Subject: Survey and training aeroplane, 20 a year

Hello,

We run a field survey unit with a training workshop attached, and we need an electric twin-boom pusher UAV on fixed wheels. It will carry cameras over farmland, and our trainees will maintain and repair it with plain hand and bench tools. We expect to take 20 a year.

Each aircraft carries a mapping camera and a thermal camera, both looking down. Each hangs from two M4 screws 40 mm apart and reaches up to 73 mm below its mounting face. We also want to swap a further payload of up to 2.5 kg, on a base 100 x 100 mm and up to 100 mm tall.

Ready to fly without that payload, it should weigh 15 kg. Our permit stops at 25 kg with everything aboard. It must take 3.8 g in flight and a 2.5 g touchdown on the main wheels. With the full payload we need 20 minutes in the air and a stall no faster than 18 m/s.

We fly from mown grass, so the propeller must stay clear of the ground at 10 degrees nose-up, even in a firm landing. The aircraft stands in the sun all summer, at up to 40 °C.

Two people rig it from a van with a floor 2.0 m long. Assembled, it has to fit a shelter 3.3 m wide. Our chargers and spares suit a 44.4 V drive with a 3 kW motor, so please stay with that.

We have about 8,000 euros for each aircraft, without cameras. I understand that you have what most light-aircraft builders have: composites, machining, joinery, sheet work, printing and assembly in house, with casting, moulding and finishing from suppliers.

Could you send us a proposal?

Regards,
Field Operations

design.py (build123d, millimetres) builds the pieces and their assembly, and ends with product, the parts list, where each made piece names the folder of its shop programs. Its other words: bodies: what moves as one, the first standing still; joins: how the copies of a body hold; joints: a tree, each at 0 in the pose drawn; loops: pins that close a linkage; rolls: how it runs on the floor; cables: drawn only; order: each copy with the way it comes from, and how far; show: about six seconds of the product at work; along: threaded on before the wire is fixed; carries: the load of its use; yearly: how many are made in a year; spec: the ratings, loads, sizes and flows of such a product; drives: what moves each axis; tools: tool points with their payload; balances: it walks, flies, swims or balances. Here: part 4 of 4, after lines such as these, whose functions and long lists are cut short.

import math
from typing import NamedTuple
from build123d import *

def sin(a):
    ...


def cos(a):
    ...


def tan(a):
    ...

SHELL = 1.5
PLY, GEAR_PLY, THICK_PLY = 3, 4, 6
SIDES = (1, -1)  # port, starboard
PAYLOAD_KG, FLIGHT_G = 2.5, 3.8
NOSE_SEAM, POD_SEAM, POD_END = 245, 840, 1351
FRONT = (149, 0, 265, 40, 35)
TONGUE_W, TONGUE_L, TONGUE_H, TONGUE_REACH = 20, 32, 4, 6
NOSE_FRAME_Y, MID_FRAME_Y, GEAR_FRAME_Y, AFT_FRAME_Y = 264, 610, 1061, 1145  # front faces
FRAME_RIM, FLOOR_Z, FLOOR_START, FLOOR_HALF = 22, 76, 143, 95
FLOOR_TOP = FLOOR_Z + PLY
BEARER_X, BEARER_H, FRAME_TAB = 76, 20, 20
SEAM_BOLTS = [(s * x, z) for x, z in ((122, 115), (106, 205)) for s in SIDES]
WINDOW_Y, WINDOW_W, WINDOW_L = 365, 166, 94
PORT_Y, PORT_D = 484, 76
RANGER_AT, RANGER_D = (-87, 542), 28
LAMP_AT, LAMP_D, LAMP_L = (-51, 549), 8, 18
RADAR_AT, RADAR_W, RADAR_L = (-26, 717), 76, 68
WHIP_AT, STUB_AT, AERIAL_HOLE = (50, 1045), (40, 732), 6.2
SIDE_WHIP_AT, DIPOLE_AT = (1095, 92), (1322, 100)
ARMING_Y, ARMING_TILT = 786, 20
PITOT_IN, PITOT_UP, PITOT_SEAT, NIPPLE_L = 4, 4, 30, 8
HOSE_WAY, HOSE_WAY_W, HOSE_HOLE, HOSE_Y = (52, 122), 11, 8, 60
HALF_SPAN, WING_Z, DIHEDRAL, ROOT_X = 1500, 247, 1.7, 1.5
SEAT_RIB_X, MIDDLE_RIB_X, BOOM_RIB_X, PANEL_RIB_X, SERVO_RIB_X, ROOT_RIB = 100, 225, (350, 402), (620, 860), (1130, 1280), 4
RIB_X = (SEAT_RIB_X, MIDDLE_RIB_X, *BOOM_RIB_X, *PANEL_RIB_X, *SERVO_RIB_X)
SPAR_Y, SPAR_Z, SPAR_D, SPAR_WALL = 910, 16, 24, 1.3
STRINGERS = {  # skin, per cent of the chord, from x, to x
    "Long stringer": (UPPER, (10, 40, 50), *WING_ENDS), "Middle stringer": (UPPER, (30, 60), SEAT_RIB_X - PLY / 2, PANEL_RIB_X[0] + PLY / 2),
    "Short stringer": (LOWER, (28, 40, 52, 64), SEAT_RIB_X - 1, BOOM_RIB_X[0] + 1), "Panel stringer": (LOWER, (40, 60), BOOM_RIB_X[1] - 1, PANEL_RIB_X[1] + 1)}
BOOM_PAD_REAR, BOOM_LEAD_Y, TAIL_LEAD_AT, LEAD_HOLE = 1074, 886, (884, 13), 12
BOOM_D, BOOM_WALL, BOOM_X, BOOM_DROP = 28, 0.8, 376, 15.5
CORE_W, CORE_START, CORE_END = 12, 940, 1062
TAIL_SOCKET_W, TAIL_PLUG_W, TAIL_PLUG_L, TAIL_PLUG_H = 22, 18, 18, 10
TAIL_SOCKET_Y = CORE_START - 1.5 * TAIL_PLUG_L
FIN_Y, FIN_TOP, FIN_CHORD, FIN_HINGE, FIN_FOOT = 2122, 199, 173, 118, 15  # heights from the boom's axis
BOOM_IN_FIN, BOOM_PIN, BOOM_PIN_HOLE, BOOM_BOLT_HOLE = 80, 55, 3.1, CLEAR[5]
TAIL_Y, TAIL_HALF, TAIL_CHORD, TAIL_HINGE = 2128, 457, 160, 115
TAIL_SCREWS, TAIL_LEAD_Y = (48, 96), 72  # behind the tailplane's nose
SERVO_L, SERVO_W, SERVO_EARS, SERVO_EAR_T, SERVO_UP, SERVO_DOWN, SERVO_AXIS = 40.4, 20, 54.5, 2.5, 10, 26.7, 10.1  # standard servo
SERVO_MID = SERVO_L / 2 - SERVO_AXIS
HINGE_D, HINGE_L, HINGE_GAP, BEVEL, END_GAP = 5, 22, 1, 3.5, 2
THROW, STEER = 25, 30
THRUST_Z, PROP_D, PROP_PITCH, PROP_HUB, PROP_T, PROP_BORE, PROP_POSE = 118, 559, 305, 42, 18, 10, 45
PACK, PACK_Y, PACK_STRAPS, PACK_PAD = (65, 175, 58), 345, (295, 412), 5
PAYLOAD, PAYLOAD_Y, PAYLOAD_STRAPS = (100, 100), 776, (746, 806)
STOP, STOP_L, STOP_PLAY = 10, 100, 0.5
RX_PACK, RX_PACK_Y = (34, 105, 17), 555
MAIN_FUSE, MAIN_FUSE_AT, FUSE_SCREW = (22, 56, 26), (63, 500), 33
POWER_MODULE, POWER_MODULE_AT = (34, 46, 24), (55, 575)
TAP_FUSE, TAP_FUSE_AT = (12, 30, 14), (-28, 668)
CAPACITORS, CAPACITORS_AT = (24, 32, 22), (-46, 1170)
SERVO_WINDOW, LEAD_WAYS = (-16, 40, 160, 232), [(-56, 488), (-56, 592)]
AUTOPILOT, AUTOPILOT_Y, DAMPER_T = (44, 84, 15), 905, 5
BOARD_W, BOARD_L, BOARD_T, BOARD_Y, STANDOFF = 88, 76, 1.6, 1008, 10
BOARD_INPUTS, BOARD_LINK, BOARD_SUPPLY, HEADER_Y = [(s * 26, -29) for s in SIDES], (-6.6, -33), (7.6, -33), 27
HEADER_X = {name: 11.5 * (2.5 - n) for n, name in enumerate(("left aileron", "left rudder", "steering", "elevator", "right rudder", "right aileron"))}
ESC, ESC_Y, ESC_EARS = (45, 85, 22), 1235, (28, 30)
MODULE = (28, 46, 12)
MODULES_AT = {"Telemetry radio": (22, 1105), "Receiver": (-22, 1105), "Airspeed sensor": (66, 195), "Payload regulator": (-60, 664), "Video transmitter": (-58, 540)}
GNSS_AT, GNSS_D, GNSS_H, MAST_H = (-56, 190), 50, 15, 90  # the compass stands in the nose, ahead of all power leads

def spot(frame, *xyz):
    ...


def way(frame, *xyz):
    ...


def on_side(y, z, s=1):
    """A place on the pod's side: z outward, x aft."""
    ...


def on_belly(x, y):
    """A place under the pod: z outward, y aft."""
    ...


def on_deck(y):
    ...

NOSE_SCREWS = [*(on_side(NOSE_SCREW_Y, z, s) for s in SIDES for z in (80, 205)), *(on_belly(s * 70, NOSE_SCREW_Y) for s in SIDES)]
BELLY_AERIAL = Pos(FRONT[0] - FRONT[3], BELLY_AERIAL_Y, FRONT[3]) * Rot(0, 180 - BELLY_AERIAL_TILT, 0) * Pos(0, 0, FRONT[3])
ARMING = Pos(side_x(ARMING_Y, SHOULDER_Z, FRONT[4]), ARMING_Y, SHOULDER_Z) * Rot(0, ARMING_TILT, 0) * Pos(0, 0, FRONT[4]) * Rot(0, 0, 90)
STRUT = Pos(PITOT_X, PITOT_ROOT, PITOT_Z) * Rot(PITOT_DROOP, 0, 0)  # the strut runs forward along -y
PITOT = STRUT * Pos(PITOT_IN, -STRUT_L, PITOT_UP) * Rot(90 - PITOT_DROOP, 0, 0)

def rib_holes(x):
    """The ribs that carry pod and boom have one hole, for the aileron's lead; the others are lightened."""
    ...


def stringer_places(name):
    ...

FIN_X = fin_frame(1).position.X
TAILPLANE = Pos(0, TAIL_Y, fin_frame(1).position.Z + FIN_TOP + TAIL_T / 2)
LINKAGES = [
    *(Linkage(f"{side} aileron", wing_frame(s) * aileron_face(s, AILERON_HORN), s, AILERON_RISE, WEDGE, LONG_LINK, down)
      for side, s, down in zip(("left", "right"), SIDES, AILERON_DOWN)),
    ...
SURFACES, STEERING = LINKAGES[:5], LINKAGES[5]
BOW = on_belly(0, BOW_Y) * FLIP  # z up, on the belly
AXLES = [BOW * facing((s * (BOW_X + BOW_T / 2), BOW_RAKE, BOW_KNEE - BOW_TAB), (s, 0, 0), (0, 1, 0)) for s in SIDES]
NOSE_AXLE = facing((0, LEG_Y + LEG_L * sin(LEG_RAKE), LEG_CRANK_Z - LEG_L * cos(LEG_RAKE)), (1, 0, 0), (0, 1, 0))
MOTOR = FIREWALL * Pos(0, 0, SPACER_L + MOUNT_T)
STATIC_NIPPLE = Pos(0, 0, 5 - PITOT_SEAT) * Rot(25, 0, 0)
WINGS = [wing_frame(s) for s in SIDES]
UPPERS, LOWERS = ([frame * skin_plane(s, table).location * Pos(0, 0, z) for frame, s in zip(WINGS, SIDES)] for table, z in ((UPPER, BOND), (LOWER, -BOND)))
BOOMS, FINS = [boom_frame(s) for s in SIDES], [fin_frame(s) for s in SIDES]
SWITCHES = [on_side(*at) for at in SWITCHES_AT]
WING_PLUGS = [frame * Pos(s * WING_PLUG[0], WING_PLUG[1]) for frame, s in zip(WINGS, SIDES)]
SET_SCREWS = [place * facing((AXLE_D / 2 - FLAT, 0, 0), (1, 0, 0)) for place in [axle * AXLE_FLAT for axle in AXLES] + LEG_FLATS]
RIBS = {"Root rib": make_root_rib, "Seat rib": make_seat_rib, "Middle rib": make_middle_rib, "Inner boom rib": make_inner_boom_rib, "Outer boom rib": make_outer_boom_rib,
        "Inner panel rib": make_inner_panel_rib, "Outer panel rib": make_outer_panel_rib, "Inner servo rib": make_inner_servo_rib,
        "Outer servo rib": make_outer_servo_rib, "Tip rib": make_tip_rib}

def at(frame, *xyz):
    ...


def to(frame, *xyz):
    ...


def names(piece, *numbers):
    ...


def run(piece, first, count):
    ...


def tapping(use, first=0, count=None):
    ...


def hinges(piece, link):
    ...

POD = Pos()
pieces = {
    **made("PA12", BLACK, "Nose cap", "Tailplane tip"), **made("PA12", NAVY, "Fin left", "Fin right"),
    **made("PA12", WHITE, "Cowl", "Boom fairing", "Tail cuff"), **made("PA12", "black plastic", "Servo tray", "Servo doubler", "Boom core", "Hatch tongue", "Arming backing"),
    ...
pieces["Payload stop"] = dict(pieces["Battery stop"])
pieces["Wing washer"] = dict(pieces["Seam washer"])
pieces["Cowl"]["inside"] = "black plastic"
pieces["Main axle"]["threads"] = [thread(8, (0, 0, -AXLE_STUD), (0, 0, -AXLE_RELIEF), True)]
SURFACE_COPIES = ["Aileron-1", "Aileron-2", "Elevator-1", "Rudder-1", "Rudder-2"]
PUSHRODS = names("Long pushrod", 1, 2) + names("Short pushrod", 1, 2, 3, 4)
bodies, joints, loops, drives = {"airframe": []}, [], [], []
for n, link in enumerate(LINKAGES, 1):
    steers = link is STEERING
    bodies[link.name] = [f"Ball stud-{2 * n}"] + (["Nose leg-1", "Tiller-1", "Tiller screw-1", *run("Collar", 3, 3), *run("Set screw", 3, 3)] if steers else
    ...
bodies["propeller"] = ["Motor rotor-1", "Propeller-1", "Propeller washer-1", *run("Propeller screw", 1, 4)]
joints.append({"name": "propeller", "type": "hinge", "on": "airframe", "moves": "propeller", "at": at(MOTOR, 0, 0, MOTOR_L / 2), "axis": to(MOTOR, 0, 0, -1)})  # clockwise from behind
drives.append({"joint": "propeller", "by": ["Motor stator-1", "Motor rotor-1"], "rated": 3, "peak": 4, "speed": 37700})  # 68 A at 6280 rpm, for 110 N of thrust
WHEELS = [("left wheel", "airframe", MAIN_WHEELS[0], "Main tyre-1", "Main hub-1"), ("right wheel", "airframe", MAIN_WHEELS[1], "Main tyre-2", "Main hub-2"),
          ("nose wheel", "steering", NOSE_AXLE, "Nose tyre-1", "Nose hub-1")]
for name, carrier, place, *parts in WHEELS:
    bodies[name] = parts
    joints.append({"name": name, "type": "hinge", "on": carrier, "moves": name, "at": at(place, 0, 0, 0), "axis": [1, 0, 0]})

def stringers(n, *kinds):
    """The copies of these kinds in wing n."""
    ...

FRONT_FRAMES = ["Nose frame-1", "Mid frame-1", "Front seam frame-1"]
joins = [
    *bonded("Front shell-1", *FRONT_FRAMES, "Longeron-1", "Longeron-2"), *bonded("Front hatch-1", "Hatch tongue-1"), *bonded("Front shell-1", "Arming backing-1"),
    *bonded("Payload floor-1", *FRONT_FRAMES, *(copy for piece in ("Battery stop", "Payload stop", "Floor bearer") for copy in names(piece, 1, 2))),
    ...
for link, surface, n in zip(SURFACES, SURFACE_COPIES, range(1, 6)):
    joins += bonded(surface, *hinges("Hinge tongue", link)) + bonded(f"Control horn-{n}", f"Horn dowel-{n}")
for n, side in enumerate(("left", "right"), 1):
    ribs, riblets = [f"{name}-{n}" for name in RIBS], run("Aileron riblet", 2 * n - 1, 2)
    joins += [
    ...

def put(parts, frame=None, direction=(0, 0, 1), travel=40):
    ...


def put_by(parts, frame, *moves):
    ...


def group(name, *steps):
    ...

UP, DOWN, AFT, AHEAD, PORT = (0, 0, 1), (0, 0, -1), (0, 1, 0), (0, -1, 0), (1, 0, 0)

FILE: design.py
def servo_steps(n):
    """The servo goes into its tray, and the pushrod is made up."""
    link = LINKAGES[n - 1]
    ends = [(parts, ball) for k, ball in enumerate(link.balls, 2 * n - 1) for parts in ([f"Rod nut-{k}"], [f"Ball link-{k}", f"Ball stud-{k}"])]
    seat, direction = ("Steering shelf-1", link.servo) if link is STEERING else (f"Servo tray-{n}", link.tray)
    return [group(f"{link.name} servo", put(seat), put([f"Servo case-{n}", f"Servo output-{n}"], direction, UP, 70), put(tapping("servo", 4 * n - 4, 4), link.servo, UP, 50)),
            group(f"{link.name} pushrod", put(PUSHRODS[n - 1]), *(put(parts, ball, (-1, 0, 0)) for parts, ball in ends))]


def surface_steps(n):
    """The surface gets its horn and hinges, is hung, and is linked to its servo."""
    link = LINKAGES[n - 1]
    pairs = zip(hinges("Hinge fork", link), hinges("Hinge tongue", link))
    return [group(f"{link.name} surface", put(SURFACE_COPIES[n - 1]), put(f"Control horn-{n}", link.horn), put(f"Horn dowel-{n}", link.backing),
                  put(f"Horn backing-{n}", link.backing), put(f"Horn screw-{n}", link.backing),
                  *(put(pair, link.axis(link.pose), AHEAD) for pair in pairs)),
            put_by(f"@{link.name} surface", link.axis(), (0, HINGE_L, 0), (0, 0, -80)), *servo_steps(n), put(f"@{link.name} servo", link.tray, DOWN),
            put(run("Tray screw", 4 * n - 3, 4), link.tray, DOWN), put_by(f"@{link.name} pushrod", link.face, (link.hand * 12, 0, 0), (0, 0, -60))]


def wing_steps(n, side):
    frame, s, ribs = WINGS[n - 1], SIDES[n - 1], [f"{name}-{n}" for name in RIBS]
    return [group(f"{side} wing frame", put(f"Main spar-{n}"), put(ribs[:-2], frame, (s, 0, 0), 1400), put(f"Spar cap-{n}", frame),
                  put(stringers(n, "Short stringer", "Panel stringer"), frame, DOWN), put(f"Nose dowel-{n}", frame, AHEAD)),
            group(f"{side} boom pad", put(f"Boom pad-{n}"), put(run("M5 tee nut", 3 + 2 * n, 2), frame)),
            group(f"{side} wing", put(f"Lower skin {side}-1"), put([f"@{side} wing frame"], frame, UP, 80),
                  *(put(part, frame, UP, 80) for part in (f"Root pad-{n}", f"Wing socket-{n}", f"@{side} boom pad", f"Servo doubler-{n}", *ribs[-2:])),
                  *(put(copy, place) for kind in ("Long stringer", "Middle stringer") for copy, place in zip(stringers(n, kind), stringer_places(kind)[(n - 1) * len(STRINGERS[kind][1]):])),
                  put(f"Rear spar-{n}", LINKAGES[n - 1].axis(), UP, 80), put(run("Aileron riblet", 2 * n - 1, 2), frame, AFT, 100),
                  put(f"Upper skin {side}-1", UPPERS[n - 1], UP, 80), *surface_steps(n),
                  group(f"{side} fairing", put(f"Boom fairing-{n}"), put(f"Tail socket-{n}", frame)), put(f"@{side} fairing", frame, DOWN, 60))]


def boom_steps(n, side):
    frame, s = FINS[n - 1], SIDES[n - 1]
    return [group(f"{side} fin", put(f"Fin {side}-1"), put(run("Fin insert", 2 * n - 1, 2), frame), *surface_steps(3 + n)),
            group(f"{side} core", put(f"Boom core-{n}"), put(f"Tail plug-{n}", frame, AHEAD)),
            group(f"{side} boom", put(f"Boom {side}-1"), put(f"@{side} core", frame, AHEAD, 160),
                  put(f"Tail cuff-{n}", frame, AFT, 120), put(f"Cuff pin-{n}", frame, PORT), put(f"@{side} fin", frame, UP, 100),
                  put(f"Skid-{n}", frame, DOWN), put(run("Skid screw", 2 * n - 1, 2), frame, (s, 0, 0)), put(run("Skid nut", 2 * n - 1, 2), frame, (-s, 0, 0))),
            put(f"@{side} boom", POD, AFT, 320), put(run("Boom bolt", 2 * n - 1, 2), BOOMS[n - 1], DOWN, 60)]


def collar_steps(n, place, travel=40):
    return [put(f"Collar-{n}", place, UP, travel), put(f"Set screw-{n}", SET_SCREWS[n - 1], UP, 15)]


def switch_steps(n):
    return [put_by(f"Switch-{n}", POD, way(SWITCHES[n - 1], 0, 0, -32), (-20, 0, 40), (-60, 0, 0), (0, -150, 0)), put(f"Switch nut-{n}", SWITCHES[n - 1])]


PACK_SLIDE = NOSE_FRAME_Y + THICK_PLY + 2 - (PACK_Y - PACK[1] / 2)  # a pack comes out from under the nose frame
order = [
    *servo_steps(6),
    group("nose leg", put("Nose leg-1"), *collar_steps(3, POD, 90), *collar_steps(4, NOSE_AXLE, 70),
          put(["Nose tyre-1", "Nose hub-1"], POD, PORT, 70), *collar_steps(5, NOSE_AXLE)),
    *(group(f"longeron {n}", put(f"Longeron-{n}"), put(run("M4 tee nut", 3 * n - 2, 3), POD, DOWN)) for n in (1, 2)),
    group("front pod", put("Nose frame-1"), put("Nose doubler-1", POD, AFT), put("Nose block-1", POD, AHEAD), put(run("Block washer", 1, 4), POD, AFT), put(run("Block screw", 1, 4), POD, AFT),
          put("@steering servo", POD, AHEAD, 60), *(put_by(f"Floor bearer-{n}", POD, (0, 0, BEARER_H + 1), (0, 200, 0)) for n in (1, 2)),
          *(put_by(frame, POD, (0, 0, -BEARER_H - 1), (0, 300, 0)) for frame in FRONT_FRAMES[1:]), put_by("Payload floor-1", POD, (0, 0, 2), (0, 720, 0)),
          put("Mapping camera-1", POD, DOWN, 90), put(["Thermal camera-1", "Lens filter-1"], POD, DOWN, 90), put(run("M4 screw", 5, 4), POD, UP, 220),
          put(["Airspeed sensor-1", "Payload regulator-1", "Payload fuse-1", "Video transmitter-1", "Power module-1", "Main fuse-1", "Compass mast-1"], POD, UP, 220),
          put("Satellite receiver-1", POD, UP, 120), put(names("Battery stop", 1, 2) + names("Payload stop", 1, 2), POD, UP, 100), put_by("Battery pad-1", POD, (0, 0, 40), (0, 20, 0), (0, 0, 200)),
          put(names("Fuse screw", 1, 2), POD, UP, 220), put(names("Fuse nut", 1, 2), POD, DOWN, 90), put("@longeron 1", POD), put("@longeron 2", POD),
          put("Front shell-1", POD, AFT, 720), put("Status lamp-1", POD, DOWN), put_by("Lamp nut-1", POD, (0, 0, 20), (-5, 43, 0), (0, 0, 100), (45, -30, 0), (0, 0, 200)),
          put(["Range finder-1", "Radar altimeter-1", "Camera pane-1"], POD, DOWN, 60), put("Video aerial-1", BELLY_AERIAL), *switch_steps(1),
          put_by("Arming backing-1", POD, way(ARMING, 0, 0, -3), (0, 0, -30), (-80, 0, 0), (0, 0, 100)), put("Arming socket-1", ARMING), put(names("Socket screw", 1, 2), ARMING),
          put("@nose leg", POD, DOWN, 90), put_by("Tiller-1", POD, (0, 0, 11), (0, -200, 0)),
          put("Tiller screw-1", SET_SCREWS[-1], UP, 80), put_by("@steering pushrod", POD, (0, 0, 5), (0, -200, 0))),
    group("gear box", put("Gear plate-1"), put(run("M6 tee nut", 1, 4), BOW), put(names("Gear block", 1, 2), BOW, DOWN), put("Gear frame-1", POD, AHEAD), put("Aft frame-1", POD, AFT)),
    *(group(f"seat {n}", put(f"Wing seat-{n}"), put(run("M5 tee nut", 2 * n - 1, 2), WINGS[n - 1], DOWN), put(f"Seat fillet-{n}", WINGS[n - 1], DOWN)) for n in (1, 2)),
    group("seam frame", put("Rear seam frame-1"), put(run("M5 tee nut", 9, 4), POD, AFT), put(names("Seam dowel", 1, 2), POD, AHEAD)),
    group("motor", put(["Motor stator-1", "Motor rotor-1"]), put("Motor mount-1", POD, AHEAD), put(run("M4 screw", 1, 4), POD, AHEAD),
          put(run("Mount bolt", 1, 4), POD, AFT, 160), put(run("Motor spacer", 1, 4), POD, AHEAD, 80)),
    group("rear pod", put("Avionics floor-1"), put(run("Standoff", 1, 8), POD), put(run("Board screw", 5, 8), POD, DOWN), put("Distribution board-1", POD), put(run("Board screw", 1, 4), POD),
          put(["Autopilot damper-1", "Telemetry radio-1", "Receiver-1"], POD), put("Autopilot-1", POD), put_by("@gear box", POD, (0, 0, -PLY - 4), (0, 320, 0)),
          put("@seat 1", WINGS[0]), put("@seat 2", WINGS[1]), put("@seam frame", POD, AHEAD), put("Firewall-1", POD, AFT),
          put(["Speed controller-1", "Capacitor bank-1"], POD, UP, 100), put(run("Controller screw", 1, 4), POD, UP, 200),
          put("Spine-1", on_deck(POD_END)), put("Rear shell-1", POD, AFT, 560),
          put("Side whip-1", on_side(*SIDE_WHIP_AT)), put("Dipole-1", on_side(*DIPOLE_AT)), *switch_steps(2), put("@motor", POD, AFT),
          put(run("M5 washer", 1, 4), POD, AHEAD, 20), put(run("M5 nut", 1, 4), POD, AHEAD, 20), put("Cowl-1", POD, AFT, 220), put(run("Cowl screw", 1, 4), POD, AHEAD, 20)),
    put("@rear pod"), put("@front pod", POD, AHEAD, 60),
    *(put_by(f"{piece}-{n}", POD, (0, -30, 0), (-x, 0, 0), (0, 0, 200)) for piece in ("Seam washer", "Seam bolt") for n, (x, _) in enumerate(SEAM_BOLTS, 1)),
    group("main gear", put("Main bow-1"), *(step for n, axle in enumerate(AXLES, 1) for step in (
        put(f"Main axle-{n}", axle), put(f"Axle nut-{n}", axle, DOWN), put([f"Main tyre-{n}", f"Main hub-{n}"], axle, UP, 80), *collar_steps(n, axle)))),
    put("@main gear", BOW, DOWN), put(run("Bow washer", 1, 4), BOW, DOWN), put(run("Bow bolt", 1, 4), BOW, DOWN),
    put_by("Belly whip-1", on_belly(*WHIP_AT), (0, 0, 9), (0, -200, 0)),
    *wing_steps(1, "left"), *wing_steps(2, "right"),
    group("wing", put("@left wing"), put(["Wing joiner-1", "Incidence pin-1"], WINGS[0], (-1, 0, 0), 320), put("@right wing", WINGS[1], (-1, 0, 0), 320),
          put(names("Wing plug", 1, 2), POD, DOWN)),
    put("@wing", POD, UP, 80),
    *(put(run(piece, 2 * n - 1, 2), WINGS[n - 1], UP, 60) for piece in ("Wing washer", "Wing bolt") for n in (1, 2)),
    *boom_steps(1, "left"), *boom_steps(2, "right"),
    group("tailplane", put("Tailplane skin-1"), put("Servo doubler-3", POD, AFT, 120), put(run("Tailplane rib", 1, 4), POD, AFT, 140), put("Tailplane tube-1", POD, PORT, 850),
          put("Tailplane spar-1", POD, AFT), put("Tailplane tip-1", POD, PORT, 100), put("Tailplane tip-2", POD, (-1, 0, 0), 100), *surface_steps(3)),
    put("@tailplane", POD), put(run("Tailplane screw", 1, 4), POD),
    group("pitot", put("Pitot strut-1"), put("Pitot probe-1", POD, (-1, 0, 0))),
    group("nose", put("Nose cap-1"), put("@pitot", POD, PORT), put(names("Strut screw", 1, 2), POD, PORT)),
    put("@nose", POD, AHEAD, 140), *(put(screw_copy, place) for screw_copy, place in zip(tapping("nose"), NOSE_SCREWS)),
    *(put_by(f"Drive battery-{n}", POD, (0, 0, STOP), (0, PACK_SLIDE, 0), (0, 0, 70), (-s * PACK[0] / 2, 0, 0), (0, 0, 140)) for n, s in enumerate(SIDES, 1)),
    *(put_by(f"Servo battery-{n}", POD, (0, 0, 5), (0, -30, 0), (0, 0, 220)) for n in (1, 2)),
    {"put": ["Long strap-1", "Long strap-2", "Short strap-1", "Payload strap-1", "Payload strap-2"], "in_place": "tied"},  # fed through the floor's slots
    group("hatch", put("Front hatch-1"), put("Hatch tongue-1", POD, DOWN), put("Stub aerial-1", POD)),
    put_by("@hatch", POD, (0, TONGUE_REACH + 0.5, 0), (0, 0, 40)), put(run("Hatch washer", 1, 6), POD), put(run("Hatch screw", 1, 6), POD),
    put("Rear deck-1", POD, UP, 300), put(run("Cover screw", 1, 2), on_deck(POD_END)),
    put("Propeller-1", POD, AFT, 60), put("Propeller washer-1", POD, AFT), put(run("Propeller screw", 1, 4), POD, AFT), put("Arming plug-1", ARMING),
]


# ---- Wiring
# The leads end in keyed, latched plugs, and are tied to the frames; plugs and ties are not drawn
PAIR, SERVO_LEAD, DATA_LEAD = ("red", "black"), ("red", "black", "orange"), ("red", "black", "white")
SERIAL_LEAD = (*DATA_LEAD, "green")  # supply, and a core each way
SERVO_CORE, TAIL_CORE = 1.6, 1.8  # 0.5 and 0.75 mm2
LOOP_Y, LOOP_RISE, LOOP_DROP = 940, 50, 40  # the wing's leads lie in a loop, so that they are plugged in with the wing lifted


def cable(d, colours, *corners):
    """One core of each colour, bundled, in straight runs from corner to corner with bends of four diameters."""
    colours = [colours] if isinstance(colours, str) else colours
    off_centre = d / 2 / sin(180 / len(colours)) if len(colours) > 1 else 0
    points = [Vector(corner) for corner in corners]
    ways = [(b - a).normalized() for a, b in zip(points, points[1:])]
    room = [(b - a).length * (0.95 if n in (0, len(ways) - 1) else 0.48) for n, (a, b) in enumerate(zip(points, points[1:]))]
    side = Plane(points[0], z_dir=ways[0]).x_dir
    through = [(points[0], ways[0], side)]
    for point, before, after, *runs in zip(points[1:], ways, ways[1:], room, room[1:]):
        cut = min(4 * (d + 2 * off_centre) * max(tan(before.get_angle(after) / 2), 0.5), *runs)
        turned = side - (before + after) * (side.dot(after) / (1 + before.dot(after)))
        through += [(point - before * cut, before, side), (point + after * cut, after, turned)]
        side = turned
    through.append((points[-1], ways[-1], side))
    return [{"d": d, "finish": f"{colour} silicone",
             "through": [["airframe", at(POD, *(p + (u * cos(turn) + w.cross(u) * sin(turn)) * off_centre)), to(POD, *w)] for p, w, u in through]}
            for colour, turn in zip(colours, range(0, 360, 360 // len(colours)))]


def lead(frame, x, y, z, run):
    """A terminal, and the point run along z from it."""
    return [spot(frame, x, y, z), spot(frame, x, y, z + run)]


def end_face(x, y, length, s, z=FLOOR_TOP + 6, run=20):
    """The same on the front (s = -1) or rear face of a box that stands at y."""
    return [Vector(x, y + s * length / 2, z), Vector(x, y + s * (length / 2 + run), z)]


def on_board(x, y, rise=40):
    return lead(Pos(0, BOARD_Y, FLOOR_TOP + STANDOFF + BOARD_T), x, y, 0, rise)


def on_module(name, s, dx=0, run=14):
    x, y = MODULES_AT[name]
    return end_face(x + dx, y, MODULE[1], s, run=run)


def on_autopilot(x, s, run=14):
    return end_face(x, AUTOPILOT_Y, AUTOPILOT[1], s, FLOOR_TOP + DAMPER_T + 7, run)


def lane(s, x, z, y, port, *start):
    """From start aft along the floor's edge at x and z, from y on, and into the autopilot's side port mm behind its front."""
    end = Vector(s * AUTOPILOT[0] / 2, AUTOPILOT_Y - AUTOPILOT[1] / 2 + port, FLOOR_TOP + DAMPER_T + 7)
    return [*start, (s * x, y, z), (s * x, POD_SEAM - 20, z), (s * min(x, 92), end.Y, end.Z), end]


def on_switch(n, x, y, run=16):
    return lead(SWITCHES[n], x * 4.75, y * 5.25, -SHELL - 28, -run)


def on_servo(link):
    return lead(link.servo, -SERVO_MID, 0, -SERVO_DOWN, -10)[::-1]


def wing_cables(n, s):
    wing, pipe, tail, aileron, rudder = WINGS[n], BOOMS[n], FINS[n], LINKAGES[n], LINKAGES[3 + n]
    plug, (front, low) = WING_PLUGS[n], TAIL_LEAD_AT
    surfaces = [aileron.name, rudder.name] + ["elevator"] * (s < 0)
    ribs = [spot(wing, s * (x + dx), *rib_holes(x)[-1][0]) for x in RIB_X[:-1] for dx in (-12, 8)]

    def down_boom(side):
        x = side * (CORE_W / 2 + 2.5)
        return [spot(pipe, x, CORE_START, 0), spot(pipe, x, FIN_Y - 20, 0), *(spot(tail, 1.5 * side, y, z) for y, z in ((BOOM_PIN - 20, 4.5), (94, 4.5), (94, 28)))]

    def service_loop(k, name):
        (socket, low), (contact, high) = on_board(HEADER_X[name], HEADER_Y, LOOP_RISE), lead(plug, 0, 7 * k - 7, -14, -LOOP_DROP)
        return [socket, low, (low.X, LOOP_Y, low.Z), (high.X - s * 6 * k, LOOP_Y, high.Z), high, contact]

    runs = [cable(SERVO_CORE, SERVO_LEAD, *service_loop(k, name)) for k, name in enumerate(surfaces)]
    runs += [
        cable(SERVO_CORE, SERVO_LEAD, *lead(plug, 0, 6, 12, 8), *ribs[:-1], *on_servo(aileron)),
        cable(TAIL_CORE, SERVO_LEAD * len(surfaces[1:]), *lead(plug, 0, -4, 12, 10), spot(wing, s * 68, 966, 22), spot(wing, s * 68, SPAR_Y + 14, 32), spot(wing, s * 68, SPAR_Y - 11, 32),
              spot(wing, s * 68, front + 2, low), spot(wing, s * (SEAT_RIB_X - 8), front, low), spot(wing, s * BOOM_X, BOOM_LEAD_Y, low), spot(pipe, 0, BOOM_LEAD_Y, 0),
              spot(pipe, 0, TAIL_SOCKET_Y - TAIL_PLUG_L / 2, 0)),
        cable(TAIL_CORE, SERVO_LEAD, *down_boom(s), spot(tail, 2 * s, 72, 52), on_servo(rudder)[1])]
    if s < 0:
        y = TAIL_Y - FIN_Y + TAIL_LEAD_Y
        runs += [cable(TAIL_CORE, SERVO_LEAD, *down_boom(1), spot(tail, 2, 36, 46), spot(tail, 0, 36, 152), spot(tail, 0, y, 174), spot(TAILPLANE, -FIN_X, TAIL_LEAD_Y, 0), *on_servo(LINKAGES[2]))]
    return runs


# Drive rail, 44.4 V 68 A, 6 mm2, plus and minus side by side: two 6S packs in series, 100 A fuse, power module (volts and amperes to the autopilot),
#   arming plug (pulled, it cuts the motor and nothing else), speed controller with its capacitor bank, three phases to the motor.
#   The controller's motor current limit is set to 68 A, which keeps the motor within its rating on fully charged packs.
# Payload rail, 12 V 1.3 A: from the power module, ahead of the arming plug; 3 A fuse, regulator, front switch, both cameras, video transmitter and radar altimeter.
#   The autopilot fires the mapping camera, logs each exposure and commands the thermal camera; both pictures go to the video transmitter and its aerial.
# Servo rail, 7.4 V 30 A with all six stalled: two 2S packs, each through its own pole of the rear switch and its own ideal diode; six fused sockets, each with three cores
#   of its own, feed the steering servo and, through the wing plugs, the aileron servos and, through tail plugs and booms, the rudder and elevator servos.
# Avionics rail, 5 V 1.2 A, from two sources, of which the autopilot takes the better: the power module (3 A), and the board's converter (2 A), whose lead also
#   carries each servo pack's voltage. The autopilot sends the six servo pulses, sets the speed controller, and feeds and reads satellite receiver, airspeed sensor
#   (pitot and static hoses), range finder, status lamp, telemetry radio and receiver; coaxial leads run to the aerials.
PACK_LEAD, ESC_LEAD, UNDER = FLOOR_TOP + 18, FLOOR_TOP + STANDOFF + 9, FLOOR_Z - BEARER_H - 8
PLUS_X, MINUS_X = MAIN_FUSE_AT[0], POWER_MODULE_AT[0] - 9
CAMERA_REAR, THERMAL_FRONT, THERMAL_REAR = WINDOW_Y + 32, PORT_Y - 30, PORT_Y + 30


def on_pack(x, z=PACK_LEAD, run=22):
    return end_face(x, PACK_Y, PACK[1], 1, z, run)


def on_power(x, s, z=PACK_LEAD, run=12):
    return end_face(x, POWER_MODULE_AT[1], POWER_MODULE[1], s, z, run)


def on_controller(x, s, run=24):
    return end_face(x, ESC_Y, ESC[1], s, ESC_LEAD, run)


def through_floor(n, dx, z=UNDER):
    """Up through one of the floor's lead ways."""
    x, y = LEAD_WAYS[n]
    return [(x + dx, y, z), (x + dx, y, FLOOR_TOP + 6)]


harness = [
    cable(5, "red", *on_pack(MINUS_X - 6, PACK_LEAD + 26), *on_pack(-6, PACK_LEAD + 26)[::-1]),
    cable(5, "red", on_pack(PLUS_X)[0], end_face(PLUS_X, MAIN_FUSE_AT[1], MAIN_FUSE[1], -1, PACK_LEAD)[0]),
    cable(5, "red", end_face(PLUS_X, MAIN_FUSE_AT[1], MAIN_FUSE[1], 1, PACK_LEAD)[0], on_power(PLUS_X, -1)[0]),
    cable(5, "black", *on_pack(-16, PACK_LEAD + 19, 24), (MINUS_X, PACK_Y + PACK[1] / 2 + 26, PACK_LEAD + 8), (MINUS_X, 510, PACK_LEAD), on_power(MINUS_X, -1)[0]),
    cable(5, "red", *on_power(PLUS_X, 1, run=30), (80, 690, 150), (76, 750, 170), *lead(ARMING, -5.5, 0, -18, -45)[::-1]),
    cable(5, "red", *lead(ARMING, 5.5, 0, -18, -45), (80, 850, 166), (80, 1044, 135), (12, 1124, 130), *on_controller(12, -1)[::-1]),
    cable(5, "black", *on_power(MINUS_X, 1, run=30), (73, 690, 150), (69, 750, 170), (64, ARMING_Y, 198), (73, 850, 166), (73, 1041, 135), (4, 1122, 130), *on_controller(2, -1)[::-1]),
    cable(2.5, PAIR, (CAPACITORS_AT[0] + CAPACITORS[0] / 2, CAPACITORS_AT[1] + 4, ESC_LEAD - 4), (-12, CAPACITORS_AT[1] + 4, ESC_LEAD - 2), on_controller(-12, -1)[0]),
    *(cable(4, "black", *on_controller(x * 7, 1, 16), (x * 7, POD_END - 26, THRUST_Z + 12), (x * 7, POD_END + 8, THRUST_Z + 14), (x * 7, POD_END + 26, THRUST_Z + 42),
            spot(MOTOR, x * 7, -42, 3), spot(MOTOR, x * 7, -math.sqrt(24**2 - (x * 7) ** 2), 3)) for x in (-1, 0, 1)),
    cable(1.5, "red", *on_power(44, 1, FLOOR_TOP + 4, 40), *end_face(*TAP_FUSE_AT, TAP_FUSE[1], -1, FLOOR_TOP + 4, 15)[::-1]),
    cable(1.5, "red", *end_face(*TAP_FUSE_AT, TAP_FUSE[1], 1, run=16), *on_module("Payload regulator", 1, 8, 12)[::-1]),
    cable(1.5, "black", *on_power(47, 1, FLOOR_TOP + 4, 43), (-16, 643, FLOOR_TOP + 3), (-16, 704, FLOOR_TOP + 5), *on_module("Payload regulator", 1, 4, 17)[::-1]),
    *(cable(1.5, colour, *on_module("Payload regulator", -1, 4 + 2 * s, 20), *through_floor(1, 2 * s, UNDER - 2 - s)[::-1], (104 + 2 * s, 585, UNDER - 2 - s), (104 + 2 * s, 400, UNDER),
            (104 + 2 * s, 380, 100), (82, 350, 112 + 2 * s), *on_switch(0, 1, -s, 22)[::-1]) for s, colour in zip(SIDES, PAIR)),
    *(cable(1.5, colour, *on_switch(0, -1, -s, 14), (92, 330, 98 + 2 * s), (112 + 2 * s, 350, 92), (112 + 2 * s, 360, 40 + 2 * s), (44, 425, 42 + 2 * s), (44, CAMERA_REAR, 48 + 2 * s))
      for s, colour in zip(SIDES, PAIR)),
    cable(1.5, PAIR, (20, CAMERA_REAR, 56), (20, THERMAL_FRONT, 56)),
    cable(1.5, PAIR, (-20, THERMAL_REAR, 56), (-30, 570, 38), (-30, 680, 38), *lead(on_belly(*RADAR_AT), 0, -6, -14, -22)[::-1]),
    *(cable(d, colours, start, *through_floor(0, dx, start[2]), on_module("Video transmitter", -1, dx + 2)[0]) for d, colours, start, dx in (
        (1.5, PAIR, (-44, CAMERA_REAR, 56), -1), (2, "black", (-52, CAMERA_REAR, 50), -7), (2, "black", (-30, LEAD_WAYS[0][1], 50), 5))),
    cable(2, "black", on_module("Video transmitter", 1, -5)[0], *through_floor(1, -7, 38)[::-1], (70, 575, 38), *lead(BELLY_AERIAL, 0, 0, -7, -30)[::-1]),

    *(cable(3.5, colour, *end_face(s * 17 + dx, RX_PACK_Y, RX_PACK[1], 1, FLOOR_TOP + 10, 16), (s * 17 + dx + 14, 660, 108 + 4 * s), (70 + dx, 710, 104 + 5 * s), (70 + dx, 845, 100 + 5 * s), *end)
      for s, (x, y) in zip(SIDES, BOARD_INPUTS) for colour, dx, end in (
          ("red", 2.5, on_switch(1, -1, -s, 32)[::-1]), ("black", -2.5, [(62, 905, 108 + 6 * s), (50, 935, 126 + 6 * s), *on_board(x - 3.6, y, 40 + 6 * s)[::-1]]))),
    *(cable(3.5, "red", *on_switch(1, 1, -s, 28), (56, 935, 126 + 6 * s), *on_board(x + 3.6, y, 40 + 6 * s)[::-1]) for s, (x, y) in zip(SIDES, BOARD_INPUTS)),
    *(cable(1.1, colours, *on_board(x, y, 24), (x, AUTOPILOT_Y + 24, FLOOR_TOP + 36), (x, AUTOPILOT_Y + 24, FLOOR_TOP + DAMPER_T + AUTOPILOT[2]))
      for (x, y), colours in ((BOARD_LINK, ("black",) * 2 + ("orange",) * 6), (BOARD_SUPPLY, PAIR * 2 + ("white",) * 2))),
    cable(SERVO_CORE, SERVO_LEAD, *on_board(HEADER_X["steering"], HEADER_Y, 56), (66, 950, 150), (68, 935, 44), (96, 870, 30), (96, 590, 30), (104, 290, 30), (104, 244, 30), (70, 228, 22), (0, 228, 20),
          spot(STEERING.servo, SERVO_AXIS - SERVO_L, 0, 4 - SERVO_DOWN)),
    *wing_cables(0, 1), *wing_cables(1, -1),
    cable(1.2, DATA_LEAD, *on_autopilot(-18, 1, 12), (-58, 962, 91), (-58, 1130, 108), (-20, 1150, 110), *end_face(-5, ESC_Y, ESC[1], -1, ESC_LEAD + 5, 14)[::-1]),
    *(cable(1.2, cores, *on_autopilot(s * 12, 1, 10), (s * 52, 958, 100), (s * 52, 1046, 96), *on_module(name, -1, 0, 24)[::-1])
      for s, name, cores in zip(SIDES, ("Telemetry radio", "Receiver"), (SERIAL_LEAD, DATA_LEAD))),
    cable(1.2, PAIR * 2 + ("white",) * 2, *lane(1, 62, FLOOR_TOP + 4, 680, 8, *on_power(62, 1, FLOOR_TOP + 5))),
    cable(1.2, DATA_LEAD, *lane(1, 88, FLOOR_TOP + 4, 255, 14, *on_module("Airspeed sensor", 1, 8))),
    cable(1.2, DATA_LEAD + ("white",) * 3, *lane(-1, 86, FLOOR_TOP + 5, 290, 6, *end_face(*GNSS_AT, GNSS_D, 1, FLOOR_TOP + MAST_H + 7), (-86, 245, FLOOR_TOP + 12))),
    *(cable(1.2, colours, *lane(-1, x, FLOOR_TOP + 9, y + 25, port, *start, (-x, y, UNDER - 2))) for colours, x, y, port, start in (
        (DATA_LEAD, 100, RADAR_AT[1], 12, lead(on_belly(*RADAR_AT), 0, 6, -14, -22)), (PAIR, 103, 565, 18, lead(on_belly(*LAMP_AT), 0, 0, -LAMP_L, -24)),
        (DATA_LEAD, 106, RANGER_AT[1], 24, lead(on_belly(*RANGER_AT), 0, 0, -30, -14)), (DATA_LEAD, 109, PORT_Y + 18, 30, [(-30, PORT_Y + 18, UNDER - 2)]),
        (DATA_LEAD, 112, WINDOW_Y, 36, [(-56, WINDOW_Y, UNDER - 2)]))),
    cable(2, "black", *on_module("Telemetry radio", -1, 10, 12), (62, 1054, 100), (62, 1035, 92), (60, 1037, 60), *lead(on_belly(*WHIP_AT), 0, 0, -7, -16)[::-1]),
    cable(2, "black", *on_module("Telemetry radio", 1, 8, 12), (46, 1170, 92), (52, 1290, 98), *lead(on_side(*DIPOLE_AT), 0, 0, -7, -22)[::-1]),
    cable(2, "black", *on_module("Receiver", 1, 8, 10), (-4, 1138, 106), (50, 1100, 106), *lead(on_side(*SIDE_WHIP_AT), 0, 0, -7, -30)[::-1]),
    cable(2, "black", *on_module("Receiver", -1, 9, 10), (-13, 1064, 160), (20, 880, 190), (62, 800, 215), *lead(Pos(*STUB_AT, FRONT[2]), 0, 0, -7, -40)[::-1]),
    *(cable(3, "clear", *nipple, spot(STRUT, PITOT_IN, -85, s * 1.7), spot(STRUT, PITOT_IN, -HOSE_Y, s * 1.7), spot(STRUT, -45, -HOSE_Y, s * 1.7),
            *lead(Pos(*MODULES_AT["Airspeed sensor"], FLOOR_TOP + MODULE[2]), -s * 4, -12, 0, 45 + 3 * s)[::-1])
      for s, nipple in zip(SIDES, (lead(PITOT * STATIC_NIPPLE, 0, 0, -NIPPLE_L - 3, -4), lead(PITOT, 0, 0, -PITOT_SEAT - NIPPLE_L, -4)))),
]
cables = [core for cores in harness for core in cores]


def sticks(roll=0, pitch=0, yaw=0):
    """The joints' values for the pilot's sticks, each from -1 to 1."""
    throws = [roll * THROW, -roll * THROW, pitch * THROW, yaw * THROW, -yaw * THROW, -yaw * STEER]
    return {link.name: throw - link.pose for link, throw in zip(LINKAGES, throws)}


product = {
    "name": "Twin-boom pusher UAV", "yearly": 20, "balances": True,  # it flies
    "pieces": pieces, "bodies": bodies, "joins": joins, "joints": joints, "loops": loops, "drives": drives, "cables": cables, "order": order,
    "rolls": {"along": [0, -1, 0], "wheels": [[name, tyre_copy] for name, _, _, tyre_copy, _ in WHEELS]},
    "tools": [{"on": "Payload floor-1", "at": at(POD, 0, PAYLOAD_Y, FLOOR_TOP), "payload_kg": PAYLOAD_KG}],
    "carries": [{"on": ["Payload floor-1"], "newtons": round(PAYLOAD_KG * FLIGHT_G * 9.81)}],
    "show": [
        {"move": {**sticks(roll=1, pitch=-1), "propeller": 360}, "seconds": 1},
        {"move": {**sticks(roll=-1, pitch=1), "propeller": 1080}, "seconds": 1},
        {"move": {**sticks(yaw=1), "propeller": 2160}, "seconds": 1},
        {"move": {**sticks(yaw=-1), "propeller": 3600}, "seconds": 1},
        {"move": {**sticks(), "propeller": 4680}, "seconds": 0.5},
        {"move": {**sticks(pitch=-0.6), "roll": 1200, "propeller": 9000}, "seconds": 2, "steady": True},
    ],
    "spec": {"grams": 15000, "size": [2 * HALF_SPAN, None, None], "volts": 44.4, "watts": 3000},
}
